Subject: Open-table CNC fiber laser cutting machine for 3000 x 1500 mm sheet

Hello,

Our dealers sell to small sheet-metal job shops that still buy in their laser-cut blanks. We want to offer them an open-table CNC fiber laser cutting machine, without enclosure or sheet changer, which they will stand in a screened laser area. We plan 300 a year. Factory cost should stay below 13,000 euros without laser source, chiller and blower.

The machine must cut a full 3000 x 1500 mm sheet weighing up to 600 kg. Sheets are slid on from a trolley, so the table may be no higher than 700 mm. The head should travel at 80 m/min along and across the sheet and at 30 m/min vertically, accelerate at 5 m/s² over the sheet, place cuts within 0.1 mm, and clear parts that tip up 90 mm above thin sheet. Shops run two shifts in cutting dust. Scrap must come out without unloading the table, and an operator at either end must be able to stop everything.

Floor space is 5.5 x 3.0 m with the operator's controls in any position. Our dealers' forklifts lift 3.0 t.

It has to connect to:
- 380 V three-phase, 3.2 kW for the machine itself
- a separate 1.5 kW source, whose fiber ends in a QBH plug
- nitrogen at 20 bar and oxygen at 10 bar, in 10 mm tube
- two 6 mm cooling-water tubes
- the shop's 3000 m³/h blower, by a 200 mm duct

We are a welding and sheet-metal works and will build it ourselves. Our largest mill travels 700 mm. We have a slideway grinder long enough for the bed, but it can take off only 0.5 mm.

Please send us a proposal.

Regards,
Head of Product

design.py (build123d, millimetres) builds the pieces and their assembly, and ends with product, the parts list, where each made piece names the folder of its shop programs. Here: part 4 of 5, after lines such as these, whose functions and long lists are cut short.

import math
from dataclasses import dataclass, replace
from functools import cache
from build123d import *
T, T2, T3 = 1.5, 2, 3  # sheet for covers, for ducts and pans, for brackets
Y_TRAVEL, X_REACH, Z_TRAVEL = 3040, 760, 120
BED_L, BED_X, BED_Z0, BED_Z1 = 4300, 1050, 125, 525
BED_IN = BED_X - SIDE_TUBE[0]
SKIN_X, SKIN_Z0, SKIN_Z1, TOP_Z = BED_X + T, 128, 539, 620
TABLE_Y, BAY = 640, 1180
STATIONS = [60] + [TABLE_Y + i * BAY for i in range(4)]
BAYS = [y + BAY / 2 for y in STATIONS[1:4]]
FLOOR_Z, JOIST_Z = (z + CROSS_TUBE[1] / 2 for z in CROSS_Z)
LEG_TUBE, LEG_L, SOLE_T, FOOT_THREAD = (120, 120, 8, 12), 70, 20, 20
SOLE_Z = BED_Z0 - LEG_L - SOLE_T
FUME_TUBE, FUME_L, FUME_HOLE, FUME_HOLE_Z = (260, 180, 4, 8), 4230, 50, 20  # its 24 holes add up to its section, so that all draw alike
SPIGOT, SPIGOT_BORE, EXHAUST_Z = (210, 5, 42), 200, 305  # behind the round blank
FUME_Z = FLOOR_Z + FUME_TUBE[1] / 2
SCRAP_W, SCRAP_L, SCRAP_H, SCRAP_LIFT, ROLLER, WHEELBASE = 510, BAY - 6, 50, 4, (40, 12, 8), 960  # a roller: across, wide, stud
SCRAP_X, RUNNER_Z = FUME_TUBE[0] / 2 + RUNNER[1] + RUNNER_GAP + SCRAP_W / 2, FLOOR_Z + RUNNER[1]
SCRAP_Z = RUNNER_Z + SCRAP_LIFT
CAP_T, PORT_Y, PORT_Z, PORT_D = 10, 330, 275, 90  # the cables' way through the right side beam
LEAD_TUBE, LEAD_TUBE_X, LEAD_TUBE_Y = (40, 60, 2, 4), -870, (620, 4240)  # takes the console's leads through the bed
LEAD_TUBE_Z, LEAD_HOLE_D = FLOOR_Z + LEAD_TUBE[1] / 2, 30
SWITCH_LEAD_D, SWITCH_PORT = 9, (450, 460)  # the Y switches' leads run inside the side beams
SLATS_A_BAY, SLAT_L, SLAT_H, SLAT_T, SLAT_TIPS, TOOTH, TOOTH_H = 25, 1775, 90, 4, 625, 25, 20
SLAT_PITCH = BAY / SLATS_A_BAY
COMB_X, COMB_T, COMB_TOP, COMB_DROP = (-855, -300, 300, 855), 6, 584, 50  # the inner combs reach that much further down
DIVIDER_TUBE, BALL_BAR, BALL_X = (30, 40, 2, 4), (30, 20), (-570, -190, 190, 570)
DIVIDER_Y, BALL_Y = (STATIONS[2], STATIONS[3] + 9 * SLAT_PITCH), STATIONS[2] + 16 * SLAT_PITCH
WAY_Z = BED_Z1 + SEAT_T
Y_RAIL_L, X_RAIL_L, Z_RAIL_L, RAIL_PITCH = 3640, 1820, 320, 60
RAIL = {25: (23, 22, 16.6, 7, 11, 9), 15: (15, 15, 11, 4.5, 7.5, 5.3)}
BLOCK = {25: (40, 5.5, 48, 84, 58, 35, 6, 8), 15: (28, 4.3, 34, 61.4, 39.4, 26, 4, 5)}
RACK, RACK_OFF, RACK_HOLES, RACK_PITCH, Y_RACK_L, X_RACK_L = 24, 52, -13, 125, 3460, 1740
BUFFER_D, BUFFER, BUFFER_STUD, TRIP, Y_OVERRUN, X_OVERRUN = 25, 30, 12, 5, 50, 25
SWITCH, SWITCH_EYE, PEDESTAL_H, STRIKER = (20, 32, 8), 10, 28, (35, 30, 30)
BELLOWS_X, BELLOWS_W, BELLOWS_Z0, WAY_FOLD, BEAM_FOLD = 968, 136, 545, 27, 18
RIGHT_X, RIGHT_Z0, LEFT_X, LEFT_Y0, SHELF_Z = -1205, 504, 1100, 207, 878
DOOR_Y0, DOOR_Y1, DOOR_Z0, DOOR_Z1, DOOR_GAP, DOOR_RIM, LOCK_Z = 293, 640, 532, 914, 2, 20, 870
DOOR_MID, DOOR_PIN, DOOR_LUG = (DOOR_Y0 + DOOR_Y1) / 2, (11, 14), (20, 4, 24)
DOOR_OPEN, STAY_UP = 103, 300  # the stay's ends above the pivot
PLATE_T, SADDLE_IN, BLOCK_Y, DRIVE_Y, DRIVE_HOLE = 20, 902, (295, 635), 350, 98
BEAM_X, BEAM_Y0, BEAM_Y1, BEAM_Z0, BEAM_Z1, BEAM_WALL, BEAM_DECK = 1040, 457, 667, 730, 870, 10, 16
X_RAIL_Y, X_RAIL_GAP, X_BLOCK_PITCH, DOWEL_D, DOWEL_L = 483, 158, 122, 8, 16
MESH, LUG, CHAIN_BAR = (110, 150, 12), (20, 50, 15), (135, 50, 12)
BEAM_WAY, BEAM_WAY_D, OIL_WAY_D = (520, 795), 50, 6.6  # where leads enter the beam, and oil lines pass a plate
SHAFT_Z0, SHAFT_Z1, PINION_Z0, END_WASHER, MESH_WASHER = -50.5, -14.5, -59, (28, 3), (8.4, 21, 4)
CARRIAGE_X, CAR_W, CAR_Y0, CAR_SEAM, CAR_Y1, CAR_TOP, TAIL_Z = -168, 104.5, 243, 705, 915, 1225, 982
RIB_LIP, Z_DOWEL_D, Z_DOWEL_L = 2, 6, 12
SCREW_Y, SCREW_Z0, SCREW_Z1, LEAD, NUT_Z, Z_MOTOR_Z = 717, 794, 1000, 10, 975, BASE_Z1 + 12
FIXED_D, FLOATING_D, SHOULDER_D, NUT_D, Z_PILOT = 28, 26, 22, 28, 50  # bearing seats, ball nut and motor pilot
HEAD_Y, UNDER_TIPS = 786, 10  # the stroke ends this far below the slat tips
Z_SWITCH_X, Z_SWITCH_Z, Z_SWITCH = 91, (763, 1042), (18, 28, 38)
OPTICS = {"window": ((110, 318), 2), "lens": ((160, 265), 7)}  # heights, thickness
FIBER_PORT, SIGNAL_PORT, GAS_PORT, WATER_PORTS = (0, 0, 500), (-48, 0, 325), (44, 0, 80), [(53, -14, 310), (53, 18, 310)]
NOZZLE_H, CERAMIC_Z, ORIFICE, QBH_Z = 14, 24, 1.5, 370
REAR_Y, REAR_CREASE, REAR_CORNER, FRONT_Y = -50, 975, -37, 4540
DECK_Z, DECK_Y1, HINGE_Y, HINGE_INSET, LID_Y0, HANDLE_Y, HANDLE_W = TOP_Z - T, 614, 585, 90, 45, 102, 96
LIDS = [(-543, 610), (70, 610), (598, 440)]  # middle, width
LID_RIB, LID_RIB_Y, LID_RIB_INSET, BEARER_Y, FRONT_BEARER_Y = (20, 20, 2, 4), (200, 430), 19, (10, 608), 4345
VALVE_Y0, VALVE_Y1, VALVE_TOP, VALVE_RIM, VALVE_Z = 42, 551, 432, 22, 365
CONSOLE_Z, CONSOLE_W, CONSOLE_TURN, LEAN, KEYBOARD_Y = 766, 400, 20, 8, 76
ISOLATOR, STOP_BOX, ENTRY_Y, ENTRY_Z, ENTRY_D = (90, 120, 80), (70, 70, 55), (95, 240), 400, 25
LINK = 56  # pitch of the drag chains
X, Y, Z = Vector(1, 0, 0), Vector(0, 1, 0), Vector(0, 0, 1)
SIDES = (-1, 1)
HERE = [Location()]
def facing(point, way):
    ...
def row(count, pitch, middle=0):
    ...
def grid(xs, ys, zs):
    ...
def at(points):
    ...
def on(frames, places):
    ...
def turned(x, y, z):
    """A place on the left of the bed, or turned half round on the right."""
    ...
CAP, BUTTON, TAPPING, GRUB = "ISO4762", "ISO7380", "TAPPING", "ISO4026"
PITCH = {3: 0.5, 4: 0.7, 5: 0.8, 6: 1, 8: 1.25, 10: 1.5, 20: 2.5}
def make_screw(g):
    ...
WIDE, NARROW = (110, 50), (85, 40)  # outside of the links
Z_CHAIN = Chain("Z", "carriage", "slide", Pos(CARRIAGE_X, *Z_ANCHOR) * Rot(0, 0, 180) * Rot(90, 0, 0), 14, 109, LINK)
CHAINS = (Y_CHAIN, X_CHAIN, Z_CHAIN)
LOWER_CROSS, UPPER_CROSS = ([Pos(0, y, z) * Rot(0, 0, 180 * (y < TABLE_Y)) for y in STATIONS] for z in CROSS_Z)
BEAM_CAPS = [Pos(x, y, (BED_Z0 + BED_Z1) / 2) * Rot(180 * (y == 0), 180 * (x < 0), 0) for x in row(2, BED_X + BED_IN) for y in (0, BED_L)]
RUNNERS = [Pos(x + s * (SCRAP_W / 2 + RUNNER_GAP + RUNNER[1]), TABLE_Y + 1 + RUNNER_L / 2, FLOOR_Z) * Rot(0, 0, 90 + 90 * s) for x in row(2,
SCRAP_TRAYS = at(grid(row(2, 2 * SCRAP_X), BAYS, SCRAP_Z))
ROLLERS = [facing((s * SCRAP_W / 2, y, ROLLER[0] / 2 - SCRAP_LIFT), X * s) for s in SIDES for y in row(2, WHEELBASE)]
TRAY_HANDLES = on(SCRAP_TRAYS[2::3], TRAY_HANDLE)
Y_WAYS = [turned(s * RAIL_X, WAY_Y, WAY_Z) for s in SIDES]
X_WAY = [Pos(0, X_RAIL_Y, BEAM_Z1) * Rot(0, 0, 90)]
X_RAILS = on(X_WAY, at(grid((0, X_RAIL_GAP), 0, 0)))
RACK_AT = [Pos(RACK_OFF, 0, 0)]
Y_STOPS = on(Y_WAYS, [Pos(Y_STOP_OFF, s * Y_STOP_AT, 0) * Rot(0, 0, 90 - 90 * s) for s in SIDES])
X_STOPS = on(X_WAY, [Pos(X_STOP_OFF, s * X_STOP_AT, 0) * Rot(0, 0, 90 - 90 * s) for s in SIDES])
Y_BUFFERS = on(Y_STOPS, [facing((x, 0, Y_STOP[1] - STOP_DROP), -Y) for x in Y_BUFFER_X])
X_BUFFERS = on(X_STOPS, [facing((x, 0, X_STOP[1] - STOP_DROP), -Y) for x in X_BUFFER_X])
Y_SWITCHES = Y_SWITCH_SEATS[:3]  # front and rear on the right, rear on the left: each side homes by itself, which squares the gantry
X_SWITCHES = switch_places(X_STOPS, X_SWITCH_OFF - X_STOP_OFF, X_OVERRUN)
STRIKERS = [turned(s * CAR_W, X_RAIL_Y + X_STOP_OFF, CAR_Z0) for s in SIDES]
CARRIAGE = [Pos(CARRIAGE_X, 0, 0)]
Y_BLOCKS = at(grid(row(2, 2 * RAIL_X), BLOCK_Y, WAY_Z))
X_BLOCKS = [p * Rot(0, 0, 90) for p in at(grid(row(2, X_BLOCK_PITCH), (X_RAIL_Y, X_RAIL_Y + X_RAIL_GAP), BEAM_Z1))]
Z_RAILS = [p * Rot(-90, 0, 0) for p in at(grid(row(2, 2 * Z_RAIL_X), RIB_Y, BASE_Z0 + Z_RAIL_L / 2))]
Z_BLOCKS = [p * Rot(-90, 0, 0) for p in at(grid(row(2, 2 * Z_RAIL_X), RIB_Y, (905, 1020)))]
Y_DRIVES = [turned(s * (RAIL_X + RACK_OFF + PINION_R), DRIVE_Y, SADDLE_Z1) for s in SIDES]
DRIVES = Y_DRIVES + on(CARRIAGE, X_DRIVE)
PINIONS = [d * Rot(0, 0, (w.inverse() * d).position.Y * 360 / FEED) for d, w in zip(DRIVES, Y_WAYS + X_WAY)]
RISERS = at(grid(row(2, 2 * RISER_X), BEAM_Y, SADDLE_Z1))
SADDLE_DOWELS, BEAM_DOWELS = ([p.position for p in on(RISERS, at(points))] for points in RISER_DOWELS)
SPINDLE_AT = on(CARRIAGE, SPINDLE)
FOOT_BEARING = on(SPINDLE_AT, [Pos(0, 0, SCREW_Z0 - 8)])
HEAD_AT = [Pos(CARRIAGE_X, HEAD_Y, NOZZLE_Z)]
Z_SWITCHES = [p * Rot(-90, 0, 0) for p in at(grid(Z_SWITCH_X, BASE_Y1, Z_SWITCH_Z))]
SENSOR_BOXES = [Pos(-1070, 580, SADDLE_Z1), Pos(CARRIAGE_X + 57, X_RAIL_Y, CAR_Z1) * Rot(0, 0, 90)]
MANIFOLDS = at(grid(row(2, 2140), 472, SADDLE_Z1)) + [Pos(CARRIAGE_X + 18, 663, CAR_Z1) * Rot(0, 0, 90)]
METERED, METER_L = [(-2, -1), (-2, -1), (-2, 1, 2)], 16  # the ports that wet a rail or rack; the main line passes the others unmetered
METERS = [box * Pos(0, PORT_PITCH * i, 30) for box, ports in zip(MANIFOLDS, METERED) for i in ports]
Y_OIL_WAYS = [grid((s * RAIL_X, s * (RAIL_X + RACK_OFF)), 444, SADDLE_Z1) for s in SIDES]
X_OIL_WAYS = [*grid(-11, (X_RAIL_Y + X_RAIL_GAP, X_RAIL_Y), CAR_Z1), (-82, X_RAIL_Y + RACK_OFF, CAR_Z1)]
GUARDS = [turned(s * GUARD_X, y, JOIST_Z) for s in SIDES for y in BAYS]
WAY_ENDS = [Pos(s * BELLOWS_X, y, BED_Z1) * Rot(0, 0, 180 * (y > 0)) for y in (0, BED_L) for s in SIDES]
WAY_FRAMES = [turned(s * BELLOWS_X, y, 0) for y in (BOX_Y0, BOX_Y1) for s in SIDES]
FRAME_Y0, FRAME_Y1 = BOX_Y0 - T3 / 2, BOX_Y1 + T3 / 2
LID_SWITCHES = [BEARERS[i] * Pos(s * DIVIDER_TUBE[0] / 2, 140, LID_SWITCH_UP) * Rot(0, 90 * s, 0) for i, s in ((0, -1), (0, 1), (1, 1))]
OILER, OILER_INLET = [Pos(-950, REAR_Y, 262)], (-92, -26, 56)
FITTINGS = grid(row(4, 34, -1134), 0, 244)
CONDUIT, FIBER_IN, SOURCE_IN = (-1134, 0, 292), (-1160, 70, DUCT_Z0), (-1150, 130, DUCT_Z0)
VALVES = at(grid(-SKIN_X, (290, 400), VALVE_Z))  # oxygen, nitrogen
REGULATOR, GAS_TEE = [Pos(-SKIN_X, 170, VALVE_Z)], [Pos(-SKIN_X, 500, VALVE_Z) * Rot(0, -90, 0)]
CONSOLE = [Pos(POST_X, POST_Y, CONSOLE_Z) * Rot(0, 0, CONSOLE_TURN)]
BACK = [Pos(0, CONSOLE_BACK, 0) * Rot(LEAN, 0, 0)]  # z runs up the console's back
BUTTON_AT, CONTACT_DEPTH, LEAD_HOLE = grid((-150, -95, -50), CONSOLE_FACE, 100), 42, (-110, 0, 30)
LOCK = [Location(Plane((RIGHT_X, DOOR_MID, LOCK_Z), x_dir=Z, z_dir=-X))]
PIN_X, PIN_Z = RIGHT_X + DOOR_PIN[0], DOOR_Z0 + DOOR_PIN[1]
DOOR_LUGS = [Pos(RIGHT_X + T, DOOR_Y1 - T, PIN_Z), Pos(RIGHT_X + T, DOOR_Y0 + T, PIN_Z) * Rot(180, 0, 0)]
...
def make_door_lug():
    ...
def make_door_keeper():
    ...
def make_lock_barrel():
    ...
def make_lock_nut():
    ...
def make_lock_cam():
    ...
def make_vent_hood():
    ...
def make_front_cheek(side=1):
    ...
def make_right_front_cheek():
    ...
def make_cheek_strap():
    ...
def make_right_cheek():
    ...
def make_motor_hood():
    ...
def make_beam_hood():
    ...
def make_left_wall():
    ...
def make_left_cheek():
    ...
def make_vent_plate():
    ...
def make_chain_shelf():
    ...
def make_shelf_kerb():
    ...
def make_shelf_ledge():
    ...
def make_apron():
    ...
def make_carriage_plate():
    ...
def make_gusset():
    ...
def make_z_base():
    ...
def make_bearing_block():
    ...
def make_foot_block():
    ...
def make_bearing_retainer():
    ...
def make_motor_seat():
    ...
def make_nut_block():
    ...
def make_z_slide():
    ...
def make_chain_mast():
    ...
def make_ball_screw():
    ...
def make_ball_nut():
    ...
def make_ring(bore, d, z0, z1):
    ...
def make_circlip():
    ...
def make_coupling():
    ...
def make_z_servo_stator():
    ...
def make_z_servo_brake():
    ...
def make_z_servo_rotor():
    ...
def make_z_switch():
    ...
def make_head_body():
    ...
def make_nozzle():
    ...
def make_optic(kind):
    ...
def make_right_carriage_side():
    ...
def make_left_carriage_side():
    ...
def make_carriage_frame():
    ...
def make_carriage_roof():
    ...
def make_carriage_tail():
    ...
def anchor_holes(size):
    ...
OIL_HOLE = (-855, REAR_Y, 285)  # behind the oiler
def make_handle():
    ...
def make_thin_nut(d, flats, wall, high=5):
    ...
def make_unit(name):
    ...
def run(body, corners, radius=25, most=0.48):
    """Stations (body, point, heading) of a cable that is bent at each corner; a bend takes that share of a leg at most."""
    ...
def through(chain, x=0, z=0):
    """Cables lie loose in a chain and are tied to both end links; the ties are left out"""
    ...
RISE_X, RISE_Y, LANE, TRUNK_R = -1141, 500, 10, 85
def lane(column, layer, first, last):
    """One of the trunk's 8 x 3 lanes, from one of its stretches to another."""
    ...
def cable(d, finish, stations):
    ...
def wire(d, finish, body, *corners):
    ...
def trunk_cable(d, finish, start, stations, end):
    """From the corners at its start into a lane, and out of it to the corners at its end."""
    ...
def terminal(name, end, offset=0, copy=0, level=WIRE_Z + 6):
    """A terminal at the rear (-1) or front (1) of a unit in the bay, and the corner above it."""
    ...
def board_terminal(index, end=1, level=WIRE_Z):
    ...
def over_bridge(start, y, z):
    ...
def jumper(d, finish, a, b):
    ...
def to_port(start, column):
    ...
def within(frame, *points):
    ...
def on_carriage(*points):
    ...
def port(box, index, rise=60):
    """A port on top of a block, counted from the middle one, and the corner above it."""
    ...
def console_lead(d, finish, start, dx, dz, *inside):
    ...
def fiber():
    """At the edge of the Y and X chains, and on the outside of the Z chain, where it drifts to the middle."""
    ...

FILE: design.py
def head_lines():
    def to_head(d, finish, start, column, first, x, *corners):
        """In the Z chain it lies at x, beside the fiber's plug."""
        stations = lane(column, 1, first, "slide") + through(Z_CHAIN, -x, 4)[1:]
        return trunk_cable(d, finish, start, stations, [stations[-1][1] - Z * 70, *within(HEAD_AT[0], *corners)])

    def union(at_head, x):
        return (x, at_head[1], QBH_Z), (x, *at_head[1:]), at_head

    tee = port(GAS_TEE[0], 1)
    return [fiber(),
            to_head(8, GREY, to_port(terminal("Height controller", -1), 5), 5, "bay", -16, Vector(SIGNAL_PORT) + Z * 50, SIGNAL_PORT),
            to_head(10, GAS, [*tee, *grid(tee[1].X, (tee[1].Y, 640), 298)], 1, "duct", 30, *union(GAS_PORT, 92)),
            *[to_head(6, BLUE, [(x, 12, z), (x, 560, z)], column, "duct", aside, *union(at_head, 80))
              for (x, _, z), column, aside, at_head in zip(FITTINGS, (2, 3), (21, 14), WATER_PORTS)]]


def from_entry(index, y, dz=0):
    """From the back of a box on the left side, through the side beam and up to the level of the bridge."""
    return [*grid((SKIN_X, -BAY_X - 20), ENTRY_Y[index], ENTRY_Z + dz), (-BAY_X - 120, y, WIRE_Z + dz)]


def gas_lines():
    """Oxygen passes the regulator and its valve, nitrogen only its valve; the two meet in the tee."""
    lines = [wire(10, GAS, "bed", *within(REGULATOR[0], (-35, 25, 0)), *within(VALVES[0], (-35, -20, 0)))]
    for (x, _, z), unit in zip(FITTINGS[:1:-1], (REGULATOR[0], VALVES[1])):
        inlet, = within(unit, (-35, 0, -14))
        lines.append(wire(10, GAS, "bed", (x, 12, z), (x, inlet.Y - 110, z), (inlet.X, inlet.Y, z), inlet))
    for valve, index, rise in zip(VALVES, (0, -1), (110, 80)):
        outlet, = within(valve, (-60, 0, 0))
        inlet, corner = port(GAS_TEE[0], index, rise)
        lines.append(wire(10, GAS, "bed", outlet, (corner.X, outlet.Y, VALVE_Z), corner, inlet))
    return lines


def source_leads():
    """The CNC card fires the source and reads the chiller's alarm; the safety relay holds the source's interlock."""
    x, y, z = SOURCE_IN
    starts = terminal("Computer", -1, -60, level=WIRE_Z), terminal("Safety relay", 1, level=WIRE_Z)
    return [wire(6, GREY, "bed", *over_bridge(start, way, PORT_Z - 22), *grid(x + dx, (way, y), PORT_Z - 22), (x + dx, y, z - 22))
            for start, way, dx in zip(starts, row(2, 24, PORT_Y), row(2, 5.5))]


def earth_leads():
    def lug(place, rise=40):
        return within(place, (0, 44, 3 + rise), (0, 44, 3), (0, 20, 3))

    def bar(end, offset, level):
        return terminal("Earth bar", end, offset, level=level)

    def braid(body, stud, offset):
        """Under the lid's ribs to its hinge, and in a slack loop to the bar."""
        x, low = stud.position.X, DECK_Z - 35
        return cable(4, PE, run(body, [*lug(stud, 32)[::-1], (x, HINGE_Y - 70, low)], 16)
                     + run("bed", [(x, HINGE_Y - 20, low - 40), (x, HINGE_Y - 20, WIRE_Z), *bar(1, offset, WIRE_Z)[::-1]], 16))

    bed, gantry, carriage = BONDS
    return [wire(4, PE, "bed", *from_entry(0, 135, 7), (BAY_X + 40, 135, WIRE_Z), *bar(-1, -7, 300)[::-1]),
            *[braid(*lid) for lid in zip(LID_BODIES, LID_EARTH, row(3, 3.5))],
            wire(4, PE, "bed", *bar(-1, -2, 290), *lug(EARTH[0], 60)),
            wire(4, PE, "bed", *bar(1, 7, WIRE_Z), (BRIDGE_X[1], 530, WIRE_Z), *lug(EARTH[1], 130)),
            wire(4, PE, "bed", *bar(1, -7, 333), *lug(bed)),
            trunk_cable(4, PE, bar(-1, 2, 290), lane(3, 2, "bay", "box"), [(RISE_X, gantry.position.Y, 720), *lug(gantry, 115)]),
            trunk_cable(4, PE, bar(-1, 7, 290), lane(4, 2, "bay", "carriage"), lug(carriage, 130))]


def unit_earths():
    """Each mains unit's earth terminal has a lead of its own, from the ways between the bar's ends."""
    (_, _, high), ((x, y, z),) = UNITS["Earth bar"]
    ways, low, top = row(8, 9, y), 395, WIRE_Z + 14
    leads = [jumper(4, PE, grid(x, way, (z + high, low)), terminal("Servo drive", -1, -23, i, low)) for i, way in enumerate(ways[4:])]
    for name, way, on_bridge in zip(("Mains filter", "Power supply", "Computer", "Monitor supply"), ways, row(4, 5, PORT_Y)):
        end, above = terminal(name, -1, -18, level=top)
        bridge = grid((BRIDGE_X[0], min(end[0] - 40, BRIDGE_X[1])), on_bridge, top)
        leads.append(wire(4, PE, "bed", *grid(x, way, (z + high, top)), *bridge, above, end))
    return leads


def door_stay():
    """A wire rope with a crimped loop at each end, which is taut when the door is open."""
    z, x = PIN_Z + STAY_UP, RIGHT_X + DOOR_RIM + 7
    door, lug = Vector(PIN_X, DOOR_Y1 - DOOR_GAP - T, z), Vector(PIN_X, DOOR_Y1 - T + DOOR_LUG[1], z)
    low = z + 24 - STAY_UP * math.sin(math.radians(DOOR_OPEN / 2))
    stations = run("gantry", [lug, lug + Y * 10, *grid(x, lug.Y + 10, (z - 10, low)), *grid(x, door.Y - 10, (low, z - 10)), door - Y * 10, door], 8)
    half = len(stations) // 2
    return [cable(1.5, "steel", stations[:half] + [("door", *station[1:]) for station in stations[half:]])]


def switch_leads():
    def tail(switch, length):
        return within(switch, *grid(0, (SWITCH[1] - SWITCH_EYE, length), PEDESTAL_H + SWITCH[2] / 2))

    def into_beam(switch, dy, dz):
        """Down the hole over a beam bolt, and along the beam's rear cell to the right box."""
        hole = min((q.position for q in BEAM_BOLTS.on(RISERS).places), key=lambda q: (q - switch.position).length)
        start, (y, z) = tail(switch, 70), (BEAM_WAY[0] + dy, BEAM_WAY[1] + dz)
        return [*start, *grid(hole.X, hole.Y, (start[0].Z, z)), *grid((hole.X - 40, saddle_box.position.X), y, z)]

    def into_bay(i):
        """Down through the seat, and inside the side beam to the bay."""
        start, (y, z) = tail(Y_SWITCHES[i], SWITCH[1] + 4), SWITCH_PORT
        x, y = start[1].X, y + (3 if i == 0 else -3)
        return [*start, *grid(x, (start[1].Y, y), z), (math.copysign(BED_IN - 20, x), y, z)]

    def home(y, index):
        return [(BAY_X, y, WIRE_Z), (BRIDGE_X[1], y, WIRE_Z), *board_terminal(index, -1)[::-1]]

    saddle_box, carriage_box = SENSOR_BOXES
    lower, upper = (Vector(Z_SWITCH_X, SCREW_Y + 3, z + Z_SWITCH[1] / 2) for z in Z_SWITCH_Z)
    return [trunk_cable(6, GREY, to_port(board_terminal(0), 6), lane(6, 0, "bay", "box"), port(saddle_box, -1)[::-1]),
            trunk_cable(6, GREY, to_port(board_terminal(1), 5), lane(5, 0, "bay", "carriage"), on_carriage((35, 470, 1080)) + port(carriage_box, 1)[::-1]),
            *[wire(4, GREY, "gantry", *into_beam(switch, 4 + 8 * i, 11 - 10 * i), *port(saddle_box, i)[::-1]) for i, switch in enumerate(X_SWITCHES)],
            wire(4, GREY, "carriage", *on_carriage(upper, upper + Z * 28, (80, 495, 1085)), *port(carriage_box, -1)[::-1]),
            wire(4, GREY, "carriage", *on_carriage(lower, lower + Z * 30, lower + (2, 17, 66), upper + (2, 17, 36), (74, 495, 1092)), *port(carriage_box, 0)[::-1]),
            wire(4, GREY, "bed", *into_bay(0), *home(PORT_Y + 30, 2)),
            wire(4, GREY, "bed", *into_bay(1), *home(PORT_Y + 24, 1)),
            wire(4, GREY, "bed", *into_bay(2), *terminal("Servo drive", 1, 7, 1)[::-1])]


def bay_wiring():
    t = terminal
    wires = [wire(12, RUBBER, "bed", *from_entry(0, 150, -2), *t("Main breaker", -1, level=WIRE_Z)[::-1]),
             wire(6, GREY, "bed", *from_entry(1, ENTRY_Y[1]), *t("Safety relay", 1, 18, level=WIRE_Z)[::-1]),
             jumper(10, RUBBER, t("Main breaker", 1, level=350), t("Mains filter", 1, level=350)),
             jumper(10, RUBBER, t("Mains filter", -1, 15, level=360), t("Contactor", -1, level=360)),
             jumper(8, RUBBER, t("Mains filter", -1, level=385), t("Control breaker", -1, level=385)),
             jumper(6, RUBBER, t("Control breaker", 1, -8, level=350), t("Power supply", -1, level=350)),
             jumper(6, RUBBER, t("Control breaker", 1, 8), t("Computer", -1)),
             jumper(4, BLUE, t("Power supply", 1, 40), t("Computer", -1, 60)),
             jumper(4, BLUE, t("Power supply", 1, -30, level=370), t("Safety relay", 1, 5, level=370)),
             jumper(4, BLUE, t("Safety relay", -1, -5, level=370), t("Contactor", -1, 14, level=370)),
             jumper(4, BLUE, t("Safety relay", -1, -15, level=360), t("Contactor", -1, 14, 1, 360)),
             jumper(10, RUBBER, t("Contactor", 1, level=385), t("Contactor", -1, 0, 1, 385)),
             jumper(4, BLUE, t("Power supply", 1, -40, level=WIRE_Z), t("Brake relay", -1, level=WIRE_Z)),
             jumper(4, BLUE, t("Safety relay", 1, 12, level=WIRE_Z), t("Brake relay", -1, -8, level=WIRE_Z)),
             jumper(4, BLUE, t("Servo drive", 1, 22, 3), t("Brake relay", 1)),
             jumper(6, RUBBER, t("Control breaker", 1), t("Monitor supply", -1)),
             jumper(4, BLUE, t("Safety relay", -1, 5, level=WIRE_Z), board_terminal(3, -1)),
             jumper(6, BLUE, t("Power supply", 1, level=WIRE_Z), board_terminal(0, -1)),
             jumper(4, BLUE, t("Power supply", 1, 30), t("Height controller", 1, -30)),
             jumper(6, DATA, t("Computer", 1, -90, level=345), t("Height controller", 1, 30, level=345)),
             jumper(6, DATA, t("Height controller", 1), t("Servo drive", 1, 14, 3)),
             jumper(8, GREY, t("Computer", -1, -90, level=350), board_terminal(4, -1, 350))]
    for i, dx in enumerate(row(4, 9)):  # each drive's power, control supply and safe torque off
        wires += [jumper(8, RUBBER, t("Contactor", 1, dx, 1, 440), t("Servo drive", -1, 0, i, 440)),
                  jumper(5, RUBBER, t("Control breaker", 1, dx, level=455), t("Servo drive", -1, 8, i, 455)),
                  jumper(5, GREY, t("Safety relay", 1, dx / 2 - 12, level=470), t("Servo drive", -1, -8, i, 470))]
    for switch, dx in zip(LID_SWITCHES, row(3, 5, 14)):
        tail = within(switch, *grid(0, (Z_SWITCH[1] / 2, 35), Z_SWITCH[2] / 2))
        wires.append(wire(4, GREY, "bed", *tail, (tail[1].X, tail[1].Y, 480), *t("Safety relay", -1, dx, level=480)[::-1]))
    wires += [jumper(6, DATA, t("Servo drive", 1, -14, i + 1), t("Servo drive", 1, 14, i)) for i in range(3)]
    for fan, offset in zip(FANS, row(2, 30)):
        for finish, dx in ((RED, -2), (BLUE, 2)):
            x, y, z = fan.position + (dx, -12, 60)
            wires.append(wire(2, finish, "bed", *t("Power supply", 1, offset + dx, level=WIRE_Z), (x, y, WIRE_Z), (x, y, z)))
    for y, valve, index in zip(row(3, 10, PORT_Y), REGULATOR + VALVES, (4, 2, 2)):
        below, coil = within(valve, (-55, -12, -63), (-55, -12, -14))
        wires.append(wire(5, GREY, "bed", *over_bridge(board_terminal(index), y, below.Z), (below.X, y, below.Z), below, coil))
    return wires


def console_leads():
    def to_monitor(x):
        return within(BACK[0], (x, 30, LEAD_HOLE[2]), (x, -25, LEAD_HOLE[2]), (x + 22, -25, 110), (x + 22, -25, 195), (x + 22, 0, 195))

    stop, key, start = (Vector(p) - Y * CONTACT_DEPTH for p in BUTTON_AT)
    links = [wire(2, finish, "console", *within(CONSOLE[0] * Pos(0, 0, z), a + X * 3, a + X * 3 - Y * 20, b - X * 3 - Y * 20, b - X * 3))
             for a, b in ((stop, key), (key, start)) for finish, z in ((RED, 3), (BLUE, -3))]
    return [*links, console_lead(6, GREY, terminal("Safety relay", 1, -5), -5, -3, (-60, -70, 35), stop + (0, 7, -55), stop + (0, 7, -7.5)),
            console_lead(8, RUBBER, terminal("Computer", 1, level=460), 4, 3, (-40, -50, 30), *to_monitor(LEAD_HOLE[0] + 2)),
            console_lead(4, RUBBER, terminal("Monitor supply", 1, level=470), -5, 6, (-50, -40, 25), *to_monitor(LEAD_HOLE[0] + 9)),
            wire(4, RUBBER, "console", *within(CONSOLE[0], (-120, KEYBOARD_Y - 39, 9), *to_monitor(LEAD_HOLE[0] - 6)))]


def oil_lines():
    """The pump's main line runs through all three manifolds. By its metering units each wets a rack
    and feeds the tube between a rail's two blocks; the Z unit is greased by hand. The tees are left out"""
    def drop(body, manifold, index, hole, z, *by):
        start = [q + Z * METER_L for q in port(manifold, index, 20)]
        return wire(4, OIL, body, *start, *[(q[0], q[1], start[1].Z) for q in (*by, hole)], (hole[0], hole[1], z))

    x, _, z = CONDUIT
    right, left, carriage = MANIFOLDS
    hole, end, high = Vector(OIL_HOLE), BLOCK[25][3] / 2, RACK + 7
    feed = [*within(OILER[0], (70, -60, 23)), hole - Y * 60, hole + Y * 32, *grid(hole.X, (hole.Y + 32, 140), 404), (-780, 365, 330)]
    lines = [wire(12, RUBBER, "bed", *within(OILER[0], OILER_INLET, Vector(OILER_INLET) - X * 38), (x, REAR_Y + OILER_INLET[1], z), (x, -22, z)),
             wire(6, GREY, "bed", *over_bridge(board_terminal(3), PORT_Y, PORT_Z - 25), (x, PORT_Y, PORT_Z - 25), (x, 200, z), (x, -22, z)),
             trunk_cable(4, OIL, feed, lane(0, 0, "bay", "box"), port(right, 0)[::-1]),
             wire(4, OIL, "gantry", *port(right, 2), *grid((right.position.X, left.position.X), BEAM_WAY[0] + 2, BEAM_WAY[1] - 15), *port(left, 0)[::-1]),
             trunk_cable(4, OIL, port(right, 1, 40), lane(0, 0, "shelf", "carriage"), on_carriage((-60, 480, 1090), (-60, 640, 1040)) + port(carriage, 0)[::-1])]
    for manifold, holes in zip(MANIFOLDS, Y_OIL_WAYS):
        lines += [drop("gantry", manifold, i - 2, q, WAY_Z + high) for i, q in enumerate(holes)]
        lines.append(wire(4, OIL, "gantry", *grid(holes[0][0], (BLOCK_Y[0] + end, BLOCK_Y[1] - end), WAY_Z + high)))
    front, rear, rack = ((CARRIAGE_X + q[0], q[1]) for q in X_OIL_WAYS)
    for index, q, by in ((-2, front, ()), (1, rear, grid(CARRIAGE_X - 68, (625, 505), 0)), (2, rack, [(rack[0], 640)])):
        lines.append(drop("carriage", carriage, index, q, BEAM_Z1 + high, *by))
    return lines + [wire(4, OIL, "carriage", *grid(row(2, X_BLOCK_PITCH - 2 * end, CARRIAGE_X), q[1], BEAM_Z1 + high)) for q in (front, rear)]


# ---------------------------------------------------------------- the job in the show

def job():
    def glide(a, b, frames):
        return [[p + (q - p) * (1 - math.cos(math.pi * (i + 1) / frames)) / 2 for p, q in zip(a, b)] for i in range(frames)]

    home, r, down = (0, 0, 0), 200, UNDER_TIPS + 3 - Z_TRAVEL  # 1 above a 2 mm sheet
    y, x = 1600, 790
    disc = [(y + r * math.sin(math.tau * i / 30), x - r + r * math.cos(math.tau * i / 30), down) for i in range(1, 31)]
    return glide(home, (y, x, 0), 25) + glide((y, x, 0), (y, x, down), 5) + disc + glide((y, x, down), (y, x, 0), 5) + glide((y, x, 0), home, 25)


def pose(travels):
    """The three axes at these travels, with the links of their chains."""
    move = {}
    for chain, travel in zip(CHAINS, travels):
        drawn = chain.bends()
        move |= {chain.axis: round(travel, 3), **{joint: round(bend - drawn[joint], 4) for joint, bend in chain.bends(travel).items()}}
    return move


# ---------------------------------------------------------------- parts list

WHITE, BLACK, CREAM = "white paint", "black paint", "#e6e2d0 paint"
RUBBER, GREY, ORANGE, DATA, BLUE, RED = "black rubber", "grey plastic", "orange plastic", "dark grey plastic", "blue plastic", "red plastic"
GAS, OIL, PE = "white plastic", "clear", "#9acd32 plastic"
pieces, bodies, copies = {}, {"bed": []}, {}


def sheet(finish=WHITE):
    return {"material": "steel DC01", "finish": finish}


def steel(finish=BLACK):
    return {"material": "mild steel S235", "finish": finish}


def alloy(grade="6061-T6"):
    return {"material": f"aluminium {grade}", "finish": "aluminium"}


def bought(name, finish="steel", grams=None, material=None, threads=None):
    entry = {"bought": name, "finish": finish, "grams": grams, "material": material, "threads": threads}
    return {key: value for key, value in entry.items() if value}


def thread(d, start, end, male=False, pitch=None):
    return {"male": male, "d": d, "pitch": pitch or PITCH[d], "from": [round(c, 3) for c in start], "to": [round(c, 3) for c in end]}


def axial(d, z0, z1, male=True, pitch=None):
    return [thread(d, (0, 0, z0), (0, 0, z1), male, pitch)]


def threads_of(points, way, d, deep):
    return [thread(d, p, Vector(p) + way * deep) for p in points]


def threads_for(*groups):
    return [thread(g.d, (p * Pos(0, 0, -g.grip)).position, (p * Pos(0, 0, -g.length - 2.5)).position) for g in groups for p in g.places]


def put(name, piece, places, entry, body="bed"):
    """Lists a piece, and returns its copies; body is one for all of them, or a list that shares them out evenly."""
    pieces[name] = entry if "bought" in entry else {"folder": name.lower().replace(" ", "_"), **entry}
    copies[name] = {f"{name}-{i + 1}": place * piece for i, place in enumerate(places)}
    owners = [body] if isinstance(body, str) else body
    for i, copy in enumerate(copies[name]):
        bodies.setdefault(owners[i * len(owners) // len(places)], []).append(copy)
    return list(copies[name].values())


def put_screws(name, group, body="bed"):
    size = f"{'M' * (group.kind != TAPPING)}{group.d}x{group.length}"
    return put(name, make_screw(group), group.places, bought(f"{group.kind} {size}", "zinc steel" if group.kind in (BUTTON, TAPPING) else None), body)


def put_unit(name, what, grams):
    return put(name, make_unit(name), at(UNITS[name][1]), bought(what, GREY, grams))


def put_grommet(name, hole, bore, wall, places, body="bed"):
    return put(name, make_grommet(hole, bore, wall), places, bought(f"rubber grommet {hole} x {bore}, {wall} mm panel", RUBBER, material="rubber NBR"), body)


def every(*names):
    return [copy for name in names for copy in copies.get(name, [name])]


def solid(copy):
    return copies[copy.rpartition("-")[0]][copy]


@cache
def extent(copy):
    box = solid(copy).bounding_box()
    return list(zip(box.min, box.max))


def joined(how, name, *others):
    """Each copy of a piece with those copies of the others that it reaches."""
    return [[a, b, how] for a in every(name) for b in every(*others)
            if all(a0 < b1 + 0.4 and b0 < a1 + 0.4 for (a0, a1), (b0, b1) in zip(extent(a), extent(b)))]


def step(way, *names, travel=1200):
    return {"put": every(*names), "from": [round(c, 4) for c in way], "travel": travel}


def steps(way, *names, travel=1200):
    return [step(way, name, travel=travel) for name in names]


def by_path(name, *moves):
    return {"put": every(name), "path": [[round(c, 3) for c in move] for move in moves]}


def along(axis, *names, travel=60):
    """Steps that bring each copy in from one of its own axes."""
    ways = {}
    for copy in every(*names):
        way = (Location((0, 0, 0), solid(copy).location.orientation) * Pos(axis)).position
        ways.setdefault(tuple(round(c, 4) + 0.0 for c in way), []).append(copy)
    return [step(way, *group, travel=travel) for way, group in ways.items()]


def fasten(*names, travel=70):
    return along(Z, *names, travel=travel)


def share(name, index, count=3):
    """The copies of a piece that belong to one of several like units."""
    each = len(copies[name]) // count
    return every(name)[index * each:(index + 1) * each]


def drive_steps(i):
    own = lambda *names: [copy for name in names for copy in share(name, i)]
    group, away = f"{RACK_DRIVES[i]} drive", DRIVES[i].x_axis.direction
    return [{"group": group, "steps": [{"put": own("Reducer housing", "Reducer output", "Reducer input")}, step(-Z, *own("Mesh plate")),
                                       *fasten(*own("Reducer screw")), step(-Z, *own("Pinion")), *fasten(*own("Pinion screw")),
                                       step(Z, *own("Servo stator", "Servo rotor")), *fasten(*own("Servo screw"), travel=140)]},
            by_path(f"@{group}", away * 5, Z * 900), by_path(*own("Jack lug"), away * -5, Z * 900),
            *fasten(*own("Jack lug screw")), *fasten(*own("Jack screw"), travel=36), step(Z, *own("Mesh plate washer"), travel=40), *fasten(*own("Mesh plate screw"))]


def in_body(body, *names):
    return [copy for copy in every(*names) if copy in bodies[body]]


def earth_steps(body):
    return [s for name in ("Earth lug", "Earth lock washer") for s in fasten(*in_body(body, name))]


def lid_steps(body):
    own = lambda *names: in_body(body, *names)
    return [{"group": body, "steps": [{"put": own("Wide lid", "Narrow lid")}, step(-Z, *own("Wide lid rib", "Narrow lid rib")), step(Z, *own("Handle")),
                                      step(Z, *share("Hinge deck leaf", LID_BODIES.index(body)), *own("Hinge lid leaf")),
                                      *fasten(*own("Handle screw", "Hinge lid screw", "Earth stud")), *earth_steps(body), *fasten(*own("Earth nut"))]},
            step(Z, f"@{body}")]


def tray_steps(i):
    own = lambda name: share(name, i, len(SCRAP_TRAYS))
    return [{"group": f"tray {i + 1}", "steps": [{"put": own("Scrap tray")}, *fasten(*own("Tray roller")), *along(-Z, *own("Roller nut"))]},
            step(Y, f"@tray {i + 1}", travel=BED_L)]


def chain_steps(axis):
    """A chain comes linked up and is unrolled into its place; here its links are threaded in"""
    links, pivots = every(f"{axis} chain end-1", f"{axis} chain link", f"{axis} chain end-2"), every(f"{axis} chain pivots")
    return [{"put": links[i::2] + pivots[i::2], "in_place": "threaded"} for i in (0, 1)]


def hinge(name, parent, place, axis, moves=None, **more):
    return {"name": name, "type": "hinge", "on": parent, "moves": moves or name, "at": list(place.position), "axis": list(axis), **more}


def chain_hinges(chain):
    names, places = chain.bodies(), chain.places()
    return [hinge(joint, names[i], places[i + 1], chain.frame.x_axis.direction, names[i + 1], limp=True, range=[-bend - 3 * (i > 0), 35 - bend])
            for i, (joint, bend) in enumerate(chain.bends().items())]


RACK_DRIVES = ("right", "left", "X")
CARRIERS, AXES = ["gantry", "gantry", "carriage"], ["Y", "Y", "X"]
PINION_BODIES, ROTOR_BODIES = ([f"{name} {part}" for name in RACK_DRIVES] for part in ("pinion", "rotor"))
RACK_SET = "helical rack and pinion set, module 2, 30 teeth, hardened and ground"
REDUCER = "planetary reducer 10:1, 90 frame, 22 mm keyed shaft"
SERVO = "AC servo motor 750 W 230 V 2.4 N m, 80 frame, with 23-bit multi-turn absolute encoder"
Z_SERVO = "AC servo motor 400 W 230 V 1.27 N m, 60 frame, with 24 V brake and encoder"
BALL_SCREW = "ball screw 16 x 10 with flange nut, ends machined"
CUTTING_HEAD = "autofocus fiber laser cutting head 1.5 kW, QBH, with capacitive height sensor"
LUBRICATOR = "electric way oil lubricator 2 l, 24 V 20 W, with timer and gauge"
CAM_LOCK, LID_HINGE, FIXED_BEARING = "cam lock 19 mm, quarter turn", "friction hinge 52 x 44, 7 N m", "angular contact ball bearing pair 7001 DB, 12 x 28 x 16"
BELLOWS = bought("pleated way cover bellows of coated fabric, with PVC stiffeners", "black fabric", material="fabric")
LINKS, PIVOTS = ({size: bought(f"enclosed nylon drag chain {size[0]} x {size[1]}, pitch {LINK}", finish, material="PA6") for size in (WIDE, NARROW)}
                 for finish in ("black plastic", "#e0a818 plastic"))
CHAIN_ENDS = {size: {**LINKS[size], "threads": threads_of(*anchor_holes(size))} for size in LINKS}
BUMPER = bought(f"cellular PU buffer {BUFFER_D} x {BUFFER}, with M6 stud", RUBBER, 18, threads=axial(6, -BUFFER_STUD, 0))
BOW_HANDLE = bought("bow handle 96 mm, M4", "chrome", 60, threads=threads_for(HANDLE_SCREWS))
MAIN_SWITCH, STOP_STATION = "enclosed rotary isolator switch, 4 poles, 400 V 25 A, padlockable, IP65", "emergency stop station, 2 NC, 24 V, IP65, with cable gland"
PROXIMITY = bought("flat inductive proximity sensor 20 x 32 x 8, 8 mm on all metals, 24 V, NC", "yellow plastic", 25)
CLINCH_NUT = bought("CLINCH M5", "zinc steel")
DOWEL = bought(f"ISO2338 {DOWEL_D}x{DOWEL_L}")
BUTTON_THREAD = axial(22, -14, 0, pitch=1)
GALVANISED = {"material": "galvanised steel DX51D", "finish": "zinc steel"}
LID_BODIES = [f"lid {i + 1}" for i in range(len(LIDS))]
EARTHED = ["bed", "bed", *LID_BODIES, "bed", "gantry", "carriage"]
SWITCH_BODIES = ["bed"] * len(Y_SWITCHES) + ["gantry"] * len(X_SWITCHES)
LID_RIBS = at(grid([x for x, _ in LIDS], LID_RIB_Y, DECK_Z - LID_RIB[1] / 2))
RAILS = {size: bought(f"profile rail guideway, size {size}", material="bearing steel 100Cr6") for size in RAIL}
BLOCKS = {size: bought(RAILS[size]["bought"], grams=grams, threads=threads_of(*block_holes(size))) for size, grams in ((25, 510), (15, 180))}
LEGS = grid(row(2, BED_X + BED_IN), STATIONS, 0)
FEET = [p for p in LEGS if p[1] in (STATIONS[0], STATIONS[-1])]
FRAME_X = [CARRIAGE_X + s * (CAR_W + 2 * T) for s in SIDES]
CARRIAGE_FLANKS = at(grid((FRAME_X[0], FRAME_X[1] - T), 0, 0))

if __name__ == "__main__":
    assembly = Compound(children=[
        *put("Way bellows front", make_way_bellows(BED_L - T - FRAME_Y1, 0.8, BED_L - T - FRAME_Y1 - 1), on(at(grid(row(2, 2 * BELLOWS_X), BED_L - T, 0)), [Rot(90, 0, 0)]), BELLOWS),  # Way bellows front
        *put("Way bellows rear", make_way_bellows(FRAME_Y0 - T, 5, 0), on(at(grid(row(2, 2 * BELLOWS_X), FRAME_Y0, 0)), [Rot(90, 0, 0)]), BELLOWS),  # Way bellows rear
        *put("Beam bellows right", make_beam_bellows(FRAME_X[0] + BEAM_X), [Location(Plane.YZ.offset(-BEAM_X))], BELLOWS, "gantry"),  # Beam bellows right
        *put("Beam bellows left", make_beam_bellows(BEAM_X - FRAME_X[1]), [Location(Plane.YZ.offset(FRAME_X[1]))], BELLOWS, "gantry"),  # Beam bellows left

        *put("Left side beam", make_left_side_beam(), HERE, steel()),  # Left side beam
        *put("Right side beam", make_right_side_beam(), HERE, steel()),  # Right side beam
        *put("Beam cap", make_beam_cap(), BEAM_CAPS, steel()),  # Beam cap
        *put("Lower cross member", make_lower_cross_member(), LOWER_CROSS, steel()),  # Lower cross member
        *put("Upper cross member", make_upper_cross_member(), UPPER_CROSS, steel()),  # Upper cross member
        *put("Leg", make_leg(), on(at(LEGS), [Pos(0, 0, BED_Z0 - LEG_L)]), steel()),  # Leg
        *put("Sole plate", make_sole_plate(), on(at(LEGS), [Pos(0, 0, SOLE_Z)]), steel()),  # Sole plate
        *put("Levelling foot", make_levelling_foot(), at(FEET), bought("machine levelling foot M20, 120 pad", "#1f4a3a paint", 1500, threads=axial(FOOT_THREAD, 24, 100))),  # Levelling foot
        *put("Foot lock nut", make_thin_nut(FOOT_THREAD, 30, -10, 10), on(at(FEET), [Pos(0, 0, SOLE_Z - 10)]), bought(f"ISO4035 M{FOOT_THREAD}")),  # Foot lock nut
        *put("Seat bar", make_seat_bar(), Y_WAYS, steel("steel")),  # Seat bar
        *put("Datum strip", make_datum_strip(), on(Y_WAYS, at(grid(0, row(2, DATUM_L), 0))), steel("steel")),  # Datum strip
        *put("Fume duct", make_fume_duct(), [Pos(0, 0, FUME_Z)], steel()),  # Fume duct
        *put("Fume cap", make_fume_cap(), [Pos(0, FUME_L, FUME_Z)], steel()),  # Fume cap
        *put("Fume outlet", make_fume_outlet(), [Pos(0, -T3, EXHAUST_Z)], steel()),  # Fume outlet
        *put("Fume spigot", make_fume_spigot(), [facing((0, -T3, EXHAUST_Z), -Y)], steel()),  # Fume spigot
        *put("Spark baffle", make_spark_baffle(), [Pos(0, TABLE_Y - T3, 0)], steel()),  # Spark baffle
        *put("Pit end", make_pit_end(), [Pos(0, STATIONS[-1], 0)], steel()),  # Pit end
        *put("Duct roof", make_duct_roof(), at(grid(0, BAYS, 0)), steel()),  # Duct roof

        *put("Lead tube", make_lead_tube(), [Pos(LEAD_TUBE_X, 0, LEAD_TUBE_Z)], steel()),  # Lead tube
        *put("Tray runner", make_tray_runner(), RUNNERS, steel()),  # Tray runner
        *put("Chute", make_chute(), [turned(s * BED_IN, y, 0) for s in SIDES for y in BAYS], sheet(BLACK)),  # Chute
        *put("Scrap tray", make_scrap_tray(), SCRAP_TRAYS, sheet(BLACK)),  # Scrap tray
        *put("Tray roller", make_tray_roller(), on(SCRAP_TRAYS, ROLLERS), bought("steel stud roller 40 x 12, M8, shielded", grams=95, threads=axial(ROLLER[2], -ROLLER[2], 0))),  # Tray roller
        *put("Roller nut", make_thin_nut(ROLLER[2], 13, -4, 4), on(on(SCRAP_TRAYS, ROLLERS), [Pos(0, 0, -T2 - 4)]), bought(f"ISO4035 M{ROLLER[2]}")),  # Roller nut
        *put("Tray handle", make_handle(), TRAY_HANDLES, BOW_HANDLE),  # Tray handle
        *put_screws("Tray handle screw", HANDLE_SCREWS.on(TRAY_HANDLES)),  # Tray handle screw
        *put("Tray link", make_tray_link(), at(grid(row(2, 2 * SCRAP_X), STATIONS[2:4], SCRAP_Z + SCRAP_H)), GALVANISED),  # Tray link
        *put("Comb", make_comb(), at(grid(COMB_X[::3], BAYS, JOIST_Z)), steel()),  # Comb
        *put("Inner comb", make_inner_comb(), at(grid(COMB_X[1:3], BAYS, JOIST_Z)), steel()),  # Inner comb
        *put("Slat", make_slat(), at(grid(0, row(3 * SLATS_A_BAY, SLAT_PITCH, BAYS[1]), SLAT_TIPS - SLAT_H)), steel("blackened steel")),  # Slat
        *put("Table divider", make_table_divider(), at(grid(0, DIVIDER_Y, COMB_TOP + DIVIDER_TUBE[1] / 2)), steel()),  # Table divider
        *put("Ball bar", make_ball_bar(), [Pos(0, BALL_Y, COMB_TOP + BALL_BAR[1] / 2)], steel()),  # Ball bar
        *put("Loading ball", make_loading_ball(), at(grid(BALL_X, BALL_Y, COMB_TOP + BALL_BAR[1])), bought("ball transfer unit, 20 mm ball, M8 stud", grams=110, threads=axial(8, -15, 0))),  # Loading ball
        *put("Way guard", make_way_guard(), GUARDS, sheet(BLACK)),  # Way guard
        *put_screws("Way guard screw", GUARD_SCREWS.on(GUARDS)),  # Way guard screw

        *put("Y rail", make_rail(25, Y_RAIL_L), Y_WAYS, RAILS[25]),  # Y rail
        *put_screws("Y rail screw", Y_RAIL_SCREWS.on(Y_WAYS)),  # Y rail screw
        *put("Y rack", make_rack(Y_RACK_L), on(Y_WAYS, RACK_AT), bought(RACK_SET, material="steel C45")),  # Y rack
        *put_screws("Y rack screw", Y_RACK_SCREWS.on(Y_WAYS)),  # Y rack screw
        *put("Y stop", make_y_stop(), Y_STOPS, steel("blackened steel")),  # Y stop
        *put_screws("Y stop screw", Y_STOP_SCREWS),  # Y stop screw
        *put("Y buffer", make_buffer(), Y_BUFFERS, BUMPER),  # Y buffer
        *put("Y limit switch", make_limit_switch(), Y_SWITCHES, PROXIMITY),  # Y limit switch
        *put("Switch pedestal", make_switch_pedestal(), Y_SWITCHES + X_SWITCHES, alloy(), SWITCH_BODIES),  # Switch pedestal
        *put_screws("Switch screw", SWITCH_SCREWS.on(Y_SWITCHES + X_SWITCHES), SWITCH_BODIES),  # Switch screw
        *put("Way end", make_way_end(), WAY_ENDS, sheet(BLACK)),  # Way end
        *put_screws("Way end screw", WAY_END_SCREWS.on(WAY_ENDS)),  # Way end screw

        *put("Y block", make_rail_block(25), Y_BLOCKS, BLOCKS[25], "gantry"),  # Y block
        *put_screws("Y block screw", Y_BLOCK_SCREWS, "gantry"),  # Y block screw
        *put("Right saddle", make_right_saddle(), HERE, alloy(), "gantry"),  # Right saddle
        *put("Left saddle", make_left_saddle(), HERE, alloy(), "gantry"),  # Left saddle
        *put("Way frame", make_way_frame(), WAY_FRAMES, steel(), "gantry"),  # Way frame
        *put_screws("Way frame screw", WAY_FRAME_SCREWS, "gantry"),  # Way frame screw
        *put_screws("Bellows screw", BELLOWS_SCREWS, "gantry"),  # Bellows screw
        *put("Riser", make_riser(), RISERS, alloy(), "gantry"),  # Riser
        *put("Saddle dowel", make_dowel(), at(p - Z * DOWEL_L / 2 for p in SADDLE_DOWELS), DOWEL, "gantry"),  # Saddle dowel
        *put("Beam dowel", make_dowel(), at(p - Z * DOWEL_L / 2 for p in BEAM_DOWELS), DOWEL, "gantry"),  # Beam dowel
        *put("Crossbeam", make_crossbeam(), HERE, alloy("6063-T6"), "gantry"),  # Crossbeam
        *put_screws("Beam bolt", BEAM_BOLTS.on(RISERS), "gantry"),  # Beam bolt
        *put("Beam end", make_beam_end(), at(grid((-BEAM_X - T, BEAM_X), 0, 0)), sheet(BLACK), "gantry"),  # Beam end
        *put_screws("Beam end screw", BEAM_END_SCREWS, "gantry"),  # Beam end screw
        *put("X rail", make_rail(25, X_RAIL_L), X_RAILS, RAILS[25], "gantry"),  # X rail
        *put_screws("X rail screw", X_RAIL_SCREWS, "gantry"),  # X rail screw
        *put("X rack", make_rack(X_RACK_L), on(X_WAY, RACK_AT), bought(RACK_SET, material="steel C45"), "gantry"),  # X rack
        *put_screws("X rack screw", X_RACK_SCREWS, "gantry"),  # X rack screw
        *put("X stop", make_x_stop(), X_STOPS, steel("blackened steel"), "gantry"),  # X stop
        *put_screws("X stop screw", X_STOP_SCREWS, "gantry"),  # X stop screw
        *put("X buffer", make_buffer(), X_BUFFERS, BUMPER, "gantry"),  # X buffer
        *put("X limit switch", make_limit_switch(), X_SWITCHES, PROXIMITY, "gantry"),  # X limit switch

        *put("Mesh plate", make_mesh_plate(), DRIVES, alloy(), CARRIERS),  # Mesh plate
        *put("Mesh plate washer", make_ring(*MESH_WASHER[:2], 0, MESH_WASHER[2]), on(DRIVES, at(grid(*MESH_SLOTS, MESH[2]))), bought("thick washer DIN 7349, 8.4 x 21 x 4", grams=9), CARRIERS),  # Mesh plate washer
        *put_screws("Mesh plate screw", MESH_SCREWS.on(DRIVES), CARRIERS),  # Mesh plate screw
        *put("Jack lug", make_jack_lug(), DRIVES, alloy(), CARRIERS),  # Jack lug
        *put_screws("Jack lug screw", LUG_SCREWS.on(DRIVES), CARRIERS),  # Jack lug screw
        *put_screws("Jack screw", JACK_SCREW.on(DRIVES), CARRIERS),  # Jack screw
        *put("Reducer housing", make_reducer_housing(), DRIVES, bought(REDUCER, "aluminium", 2100, threads=threads_for(REDUCER_SCREWS, SERVO_SCREWS)), CARRIERS),  # Reducer housing
        *put("Reducer output", make_reducer_output(), PINIONS, bought(REDUCER, grams=900, threads=threads_for(PINION_SCREW)), PINION_BODIES),  # Reducer output
        *put("Reducer input", make_reducer_input(), DRIVES, bought(REDUCER, grams=250), ROTOR_BODIES),  # Reducer input
        *put_screws("Reducer screw", REDUCER_SCREWS.on(DRIVES), CARRIERS),  # Reducer screw
        *put("Pinion", make_pinion(), PINIONS, bought(RACK_SET, grams=600), PINION_BODIES),  # Pinion
        *put("Pinion screw", make_pinion_screw(), PINION_SCREW.on(PINIONS).places, bought("shaft end screw M8 with captive 28 x 3 washer", grams=23, threads=axial(PINION_SCREW.d, -PINION_SCREW.length, -END_WASHER[1])), PINION_BODIES),  # Pinion screw
        *put("Pinion guard", make_pinion_guard(), Y_DRIVES, sheet(BLACK), "gantry"),  # Pinion guard
        *put_screws("Pinion guard screw", PINION_GUARD_SCREWS.on(Y_DRIVES), "gantry"),  # Pinion guard screw
        *put("Servo stator", make_servo_stator(), DRIVES, bought(SERVO, BLACK, 2000), CARRIERS),  # Servo stator
        *put("Servo rotor", make_servo_rotor(), DRIVES, bought(SERVO, grams=800), ROTOR_BODIES),  # Servo rotor
        *put_screws("Servo screw", SERVO_SCREWS.on(DRIVES), CARRIERS),  # Servo screw

        *put("Chain bar", make_chain_bar(), HERE, steel("blackened steel"), "gantry"),  # Chain bar
        *put_screws("Chain bar screw", CHAIN_BAR_SCREWS, "gantry"),  # Chain bar screw
        *put("Sensor box", make_port_block(3), SENSOR_BOXES, bought("M8 sensor distribution box, 24 V, 2 ports", "yellow plastic", 50), CARRIERS[1:]),  # Sensor box
        *put_screws("Sensor box screw", SMALL_BOX_SCREWS.on(SENSOR_BOXES), CARRIERS[1:]),  # Sensor box screw
        *put("Oil manifold", make_oil_manifold(), MANIFOLDS, bought("oil junction block, 5 open ports on one gallery", "brass", 190, threads=threads_of(*OIL_HOLES)), CARRIERS),  # Oil manifold
        *put("Metering unit", make_metering_unit(), METERS, bought("oil metering unit M6 for 4 mm tube", "brass", 7, threads=axial(6, -6, 0)), [body for body, ports in zip(CARRIERS, METERED) for _ in ports]),  # Metering unit
        *put_screws("Manifold screw", MANIFOLD_SCREWS, CARRIERS),  # Manifold screw
        *put("Right box", make_right_box(), HERE, sheet(), "gantry"),  # Right box
        *put_screws("Right box screw", RIGHT_BOX_SCREWS, "gantry"),  # Right box screw
        *put("Box lid", make_box_lid(), HERE, sheet(), "gantry"),  # Box lid
        *put_screws("Box lid screw", BOX_LID_SCREWS, "gantry"),  # Box lid screw
        *put("Door lug", make_door_lug(), DOOR_LUGS + STAY_LUG, steel(WHITE), "gantry"),  # Door lug
        *put("Door keeper", make_door_keeper(), HERE, sheet(), "gantry"),  # Door keeper
        *put_screws("Door pivot screw", PIVOT_SCREW.on(DOOR_LUGS), "gantry"),  # Door pivot screw
        *put("Box door", make_box_door(), HERE, sheet(), "door"),  # Box door
        *put("Lock barrel", make_lock_barrel(), LOCK, bought(CAM_LOCK, "chrome", 35, threads=axial(19, -21, 0, pitch=1)), "door"),  # Lock barrel
        *put("Lock nut", make_lock_nut(), LOCK, bought("thin nut M19x1 of a cam lock", grams=4, threads=axial(19, -T - 3, -T, False, 1)), "door"),  # Lock nut
        *put("Lock cam", make_lock_cam(), LOCK, bought(CAM_LOCK, grams=15), "lock"),  # Lock cam
        *put("Vent hood", make_vent_hood(), HERE, sheet(), "gantry"),  # Vent hood
        *put("Vent plate", make_vent_plate(), HERE, sheet(), "gantry"),  # Vent plate
        *put_screws("Vent screw", VENT_SCREWS + LEFT_VENT_SCREWS, "gantry"),  # Vent screw
        *put("Front cheek", make_front_cheek(), CHEEKS[1:], sheet(), "gantry"),  # Front cheek
        *put("Right front cheek", make_right_front_cheek(), CHEEKS[:1], sheet(), "gantry"),  # Right front cheek
        *put("Cheek strap", make_cheek_strap(), STRAPS, sheet(), "gantry"),  # Cheek strap
        *put_screws("Strap screw", STRAP_SCREWS.on(STRAPS), "gantry"),  # Strap screw
        *put("Right cheek", make_right_cheek(), HERE, sheet(), "gantry"),  # Right cheek
        *put_screws("Cheek screw", CHEEK_SCREWS.on(CHEEKS) + REAR_CHEEK_SCREWS, "gantry"),  # Cheek screw
        *put("Left wall", make_left_wall(), HERE, sheet(), "gantry"),  # Left wall
        *put("Motor hood", make_motor_hood(), HERE, sheet(), "gantry"),  # Motor hood
        *put("Beam hood", make_beam_hood(), HERE, sheet(), "gantry"),  # Beam hood
        *put("Left cheek", make_left_cheek(), HERE, sheet(), "gantry"),  # Left cheek
        *put_screws("Left box screw", LEFT_BOX_SCREWS, "gantry"),  # Left box screw
        *put("Chain shelf", make_chain_shelf(), HERE, sheet(), "gantry"),  # Chain shelf
        *put("Shelf kerb", make_shelf_kerb(), HERE, sheet(), "gantry"),  # Shelf kerb
        *put("Shelf ledge", make_shelf_ledge(), LEDGE_AT, steel(WHITE), "gantry"),  # Shelf ledge
        *put_screws("Shelf screw", SHELF_SCREWS, "gantry"),  # Shelf screw
        *put("Apron", make_apron(), HERE, sheet(), "gantry"),  # Apron
        *put_screws("Apron screw", APRON_SCREWS + LEDGE_SCREWS, "gantry"),  # Apron screw

        *put("X block", make_rail_block(25), on(CARRIAGE, X_BLOCKS), BLOCKS[25], "carriage"),  # X block
        *put_screws("X block screw", X_BLOCK_SCREWS.on(CARRIAGE), "carriage"),  # X block screw
        *put("Carriage plate", make_carriage_plate(), CARRIAGE, alloy(), "carriage"),  # Carriage plate
        *put("Striker", make_striker(), on(CARRIAGE, STRIKERS), alloy(), "carriage"),  # Striker
        *put_screws("Striker screw", STRIKER_SCREWS.on(on(CARRIAGE, STRIKERS)), "carriage"),  # Striker screw
        *put("Gusset", make_gusset(), on(CARRIAGE, at(grid(GUSSET_X, 0, 0))), alloy(), "carriage"),  # Gusset
        *put_screws("Gusset screw", GUSSET_SCREWS.on(CARRIAGE), "carriage"),  # Gusset screw
        *put("Z base", make_z_base(), CARRIAGE, alloy(), "carriage"),  # Z base
        *put_screws("Z base screw", BASE_SCREWS.on(CARRIAGE), "carriage"),  # Z base screw
        *put("Z dowel", make_dowel(Z_DOWEL_L, Z_DOWEL_D), on(CARRIAGE, [facing(p, Y) for p in HOUSING_DOWELS] + at(SEAT_DOWELS)), bought(f"ISO2338 {Z_DOWEL_D}x{Z_DOWEL_L}"), "carriage"),  # Z dowel
        *put("Z rail", make_rail(15, Z_RAIL_L), on(CARRIAGE, Z_RAILS), RAILS[15], "carriage"),  # Z rail
        *put_screws("Z rail screw", Z_RAIL_SCREWS.on(CARRIAGE), "carriage"),  # Z rail screw
        *put("Bearing block", make_bearing_block(), CARRIAGE, alloy(), "carriage"),  # Bearing block
        *put("Foot block", make_foot_block(), CARRIAGE, alloy(), "carriage"),  # Foot block
        *put_screws("Bearing block screw", HOUSING_SCREWS.on(CARRIAGE), "carriage"),  # Bearing block screw
        *put("Fixed bearing outer", make_ring(20, FIXED_D, SCREW_Z1, BEARING_Z[1]), SPINDLE_AT, bought(FIXED_BEARING, grams=28), "carriage"),  # Fixed bearing outer
        *put("Fixed bearing inner", make_ring(12, 19.9, SCREW_Z1, BEARING_Z[1]), SPINDLE_AT, bought(FIXED_BEARING, grams=16), "Z screw"),  # Fixed bearing inner
        *put("Foot bearing outer", make_ring(15.6, FLOATING_D, 0, 8), FOOT_BEARING, {"bought": "BEARING 6000"}, "carriage"),  # Foot bearing outer
        *put("Foot bearing inner", make_ring(10, 15.1, 0, 8), FOOT_BEARING, {"bought": "BEARING 6000"}, "Z screw"),  # Foot bearing inner
        *put("Bearing retainer", make_bearing_retainer(), CARRIAGE, steel("blackened steel"), "carriage"),  # Bearing retainer
        *put_screws("Retainer screw", RETAINER_SCREWS.on(CARRIAGE), "carriage"),  # Retainer screw
        *put("Bearing nut", make_thin_nut(12, 17, -BEARING_Z[1] - 5), SPINDLE_AT, bought("bearing lock nut M12x1", grams=6, threads=axial(12, BEARING_Z[1], BEARING_Z[1] + 5, False, 1)), "Z screw"),  # Bearing nut
        *put("Circlip", make_circlip(), SPINDLE_AT, {"bought": "shaft circlip DIN 471 10 x 1, groove 9.6 x 1.1", "material": "spring steel", "flexible": True}, "Z screw"),  # Circlip
        *put("Ball screw", make_ball_screw(), SPINDLE_AT, bought(BALL_SCREW, grams=360, threads=axial(12, BEARING_Z[1] - 2, SCREW_Z1 + 26, pitch=1)), "Z screw"),  # Ball screw
        *put("Z buffer", make_ring(17, 28, 0, 6), on(SPINDLE_AT, at(grid(0, 0, (FOOT_Z[1], BEARING_Z[0] - 6)))), bought("self-adhesive PU buffer washer 17 x 28 x 6", RUBBER, material="rubber"), "carriage"),  # Z buffer
        *put("Coupling", make_coupling(), SPINDLE_AT, bought("disc coupling 30 x 32, bores 10 and 14 keyed", "aluminium", 50, threads=threads_for(replace(COUPLING_SCREWS, length=5.5))), "Z screw"),  # Coupling
        *put_screws("Coupling set screw", COUPLING_SCREWS.on(SPINDLE_AT), "Z screw"),  # Coupling set screw
        *put("Motor seat", make_motor_seat(), CARRIAGE, alloy(), "carriage"),  # Motor seat
        *put_screws("Motor seat screw", MOTOR_SEAT_SCREWS.on(CARRIAGE), "carriage"),  # Motor seat screw
        *put("Z servo stator", make_z_servo_stator(), SPINDLE_AT, bought(Z_SERVO, BLACK, 900), "carriage"),  # Z servo stator
        *put("Z servo brake", make_z_servo_brake(), SPINDLE_AT, bought(Z_SERVO, BLACK, 450), "carriage"),  # Z servo brake
        *put("Z servo rotor", make_z_servo_rotor(), SPINDLE_AT, bought(Z_SERVO, grams=400), "Z screw"),  # Z servo rotor
        *put_screws("Z servo screw", Z_MOTOR_SCREWS.on(SPINDLE_AT), "carriage"),  # Z servo screw
        *put("Z limit switch", make_z_switch(), on(CARRIAGE, Z_SWITCHES), bought("inductive proximity sensor, block type, 24 V, NC", "orange plastic", 40), "carriage"),  # Z limit switch
        *put_screws("Z switch screw", Z_SWITCH_SCREWS.on(on(CARRIAGE, Z_SWITCHES)), "carriage"),  # Z switch screw

        *put("Z block", make_rail_block(15), on(CARRIAGE, Z_BLOCKS), BLOCKS[15], "slide"),  # Z block
        *put_screws("Z block screw", Z_BLOCK_SCREWS.on(CARRIAGE), "slide"),  # Z block screw
        *put("Ball nut", make_ball_nut(), SPINDLE_AT, bought(BALL_SCREW, grams=240), "slide"),  # Ball nut
        *put_screws("Ball nut screw", NUT_SCREWS.on(SPINDLE_AT), "slide"),  # Ball nut screw
        *put("Nut block", make_nut_block(), CARRIAGE, alloy(), "slide"),  # Nut block
        *put_screws("Nut block screw", NUT_BLOCK_SCREWS.on(CARRIAGE), "slide"),  # Nut block screw
        *put("Z slide", make_z_slide(), CARRIAGE, alloy(), "slide"),  # Z slide
        *put("Chain mast", make_chain_mast(), CARRIAGE, alloy("5052-H32"), "slide"),  # Chain mast
        *put_screws("Mast screw", MAST_SCREWS.on(CARRIAGE), "slide"),  # Mast screw
        *put("Head body", make_head_body(), HEAD_AT, bought(CUTTING_HEAD, "dark grey paint", 3900), "slide"),  # Head body
        *put("Head window", make_optic("window"), on(HEAD_AT, at(grid(0, 0, OPTICS["window"][0]))), bought(CUTTING_HEAD, "clear", 3, "glass"), "slide"),  # Head window
        *put("Head lens", make_optic("lens"), on(HEAD_AT, at(grid(0, 0, OPTICS["lens"][0]))), bought(CUTTING_HEAD, "clear", 11, "glass"), "slide"),  # Head lens
        *put("Ceramic ring", make_ring(10, 28, NOZZLE_H, CERAMIC_Z), HEAD_AT, bought(CUTTING_HEAD, "white plastic", 18), "slide"),  # Ceramic ring
        *put("Nozzle", make_nozzle(), HEAD_AT, bought(CUTTING_HEAD, "copper", 40), "slide"),  # Nozzle
        *put_screws("Head screw", HEAD_SCREWS.on(CARRIAGE), "slide"),  # Head screw

        *put("Right carriage side", make_right_carriage_side(), CARRIAGE, sheet(), "carriage"),  # Right carriage side
        *put("Left carriage side", make_left_carriage_side(), CARRIAGE, sheet(), "carriage"),  # Left carriage side
        *put("Carriage frame", make_carriage_frame(), CARRIAGE_FLANKS, sheet(), "carriage"),  # Carriage frame
        *put_screws("Carriage side screw", SIDE_SCREWS.on(CARRIAGE), "carriage"),  # Carriage side screw
        *put_screws("Side stay screw", SIDE_STAY_SCREWS.on(CARRIAGE), "carriage"),  # Side stay screw
        *put("Carriage roof", make_carriage_roof(), CARRIAGE, sheet(), "carriage"),  # Carriage roof
        *put("Carriage tail", make_carriage_tail(), CARRIAGE, sheet(), "carriage"),  # Carriage tail
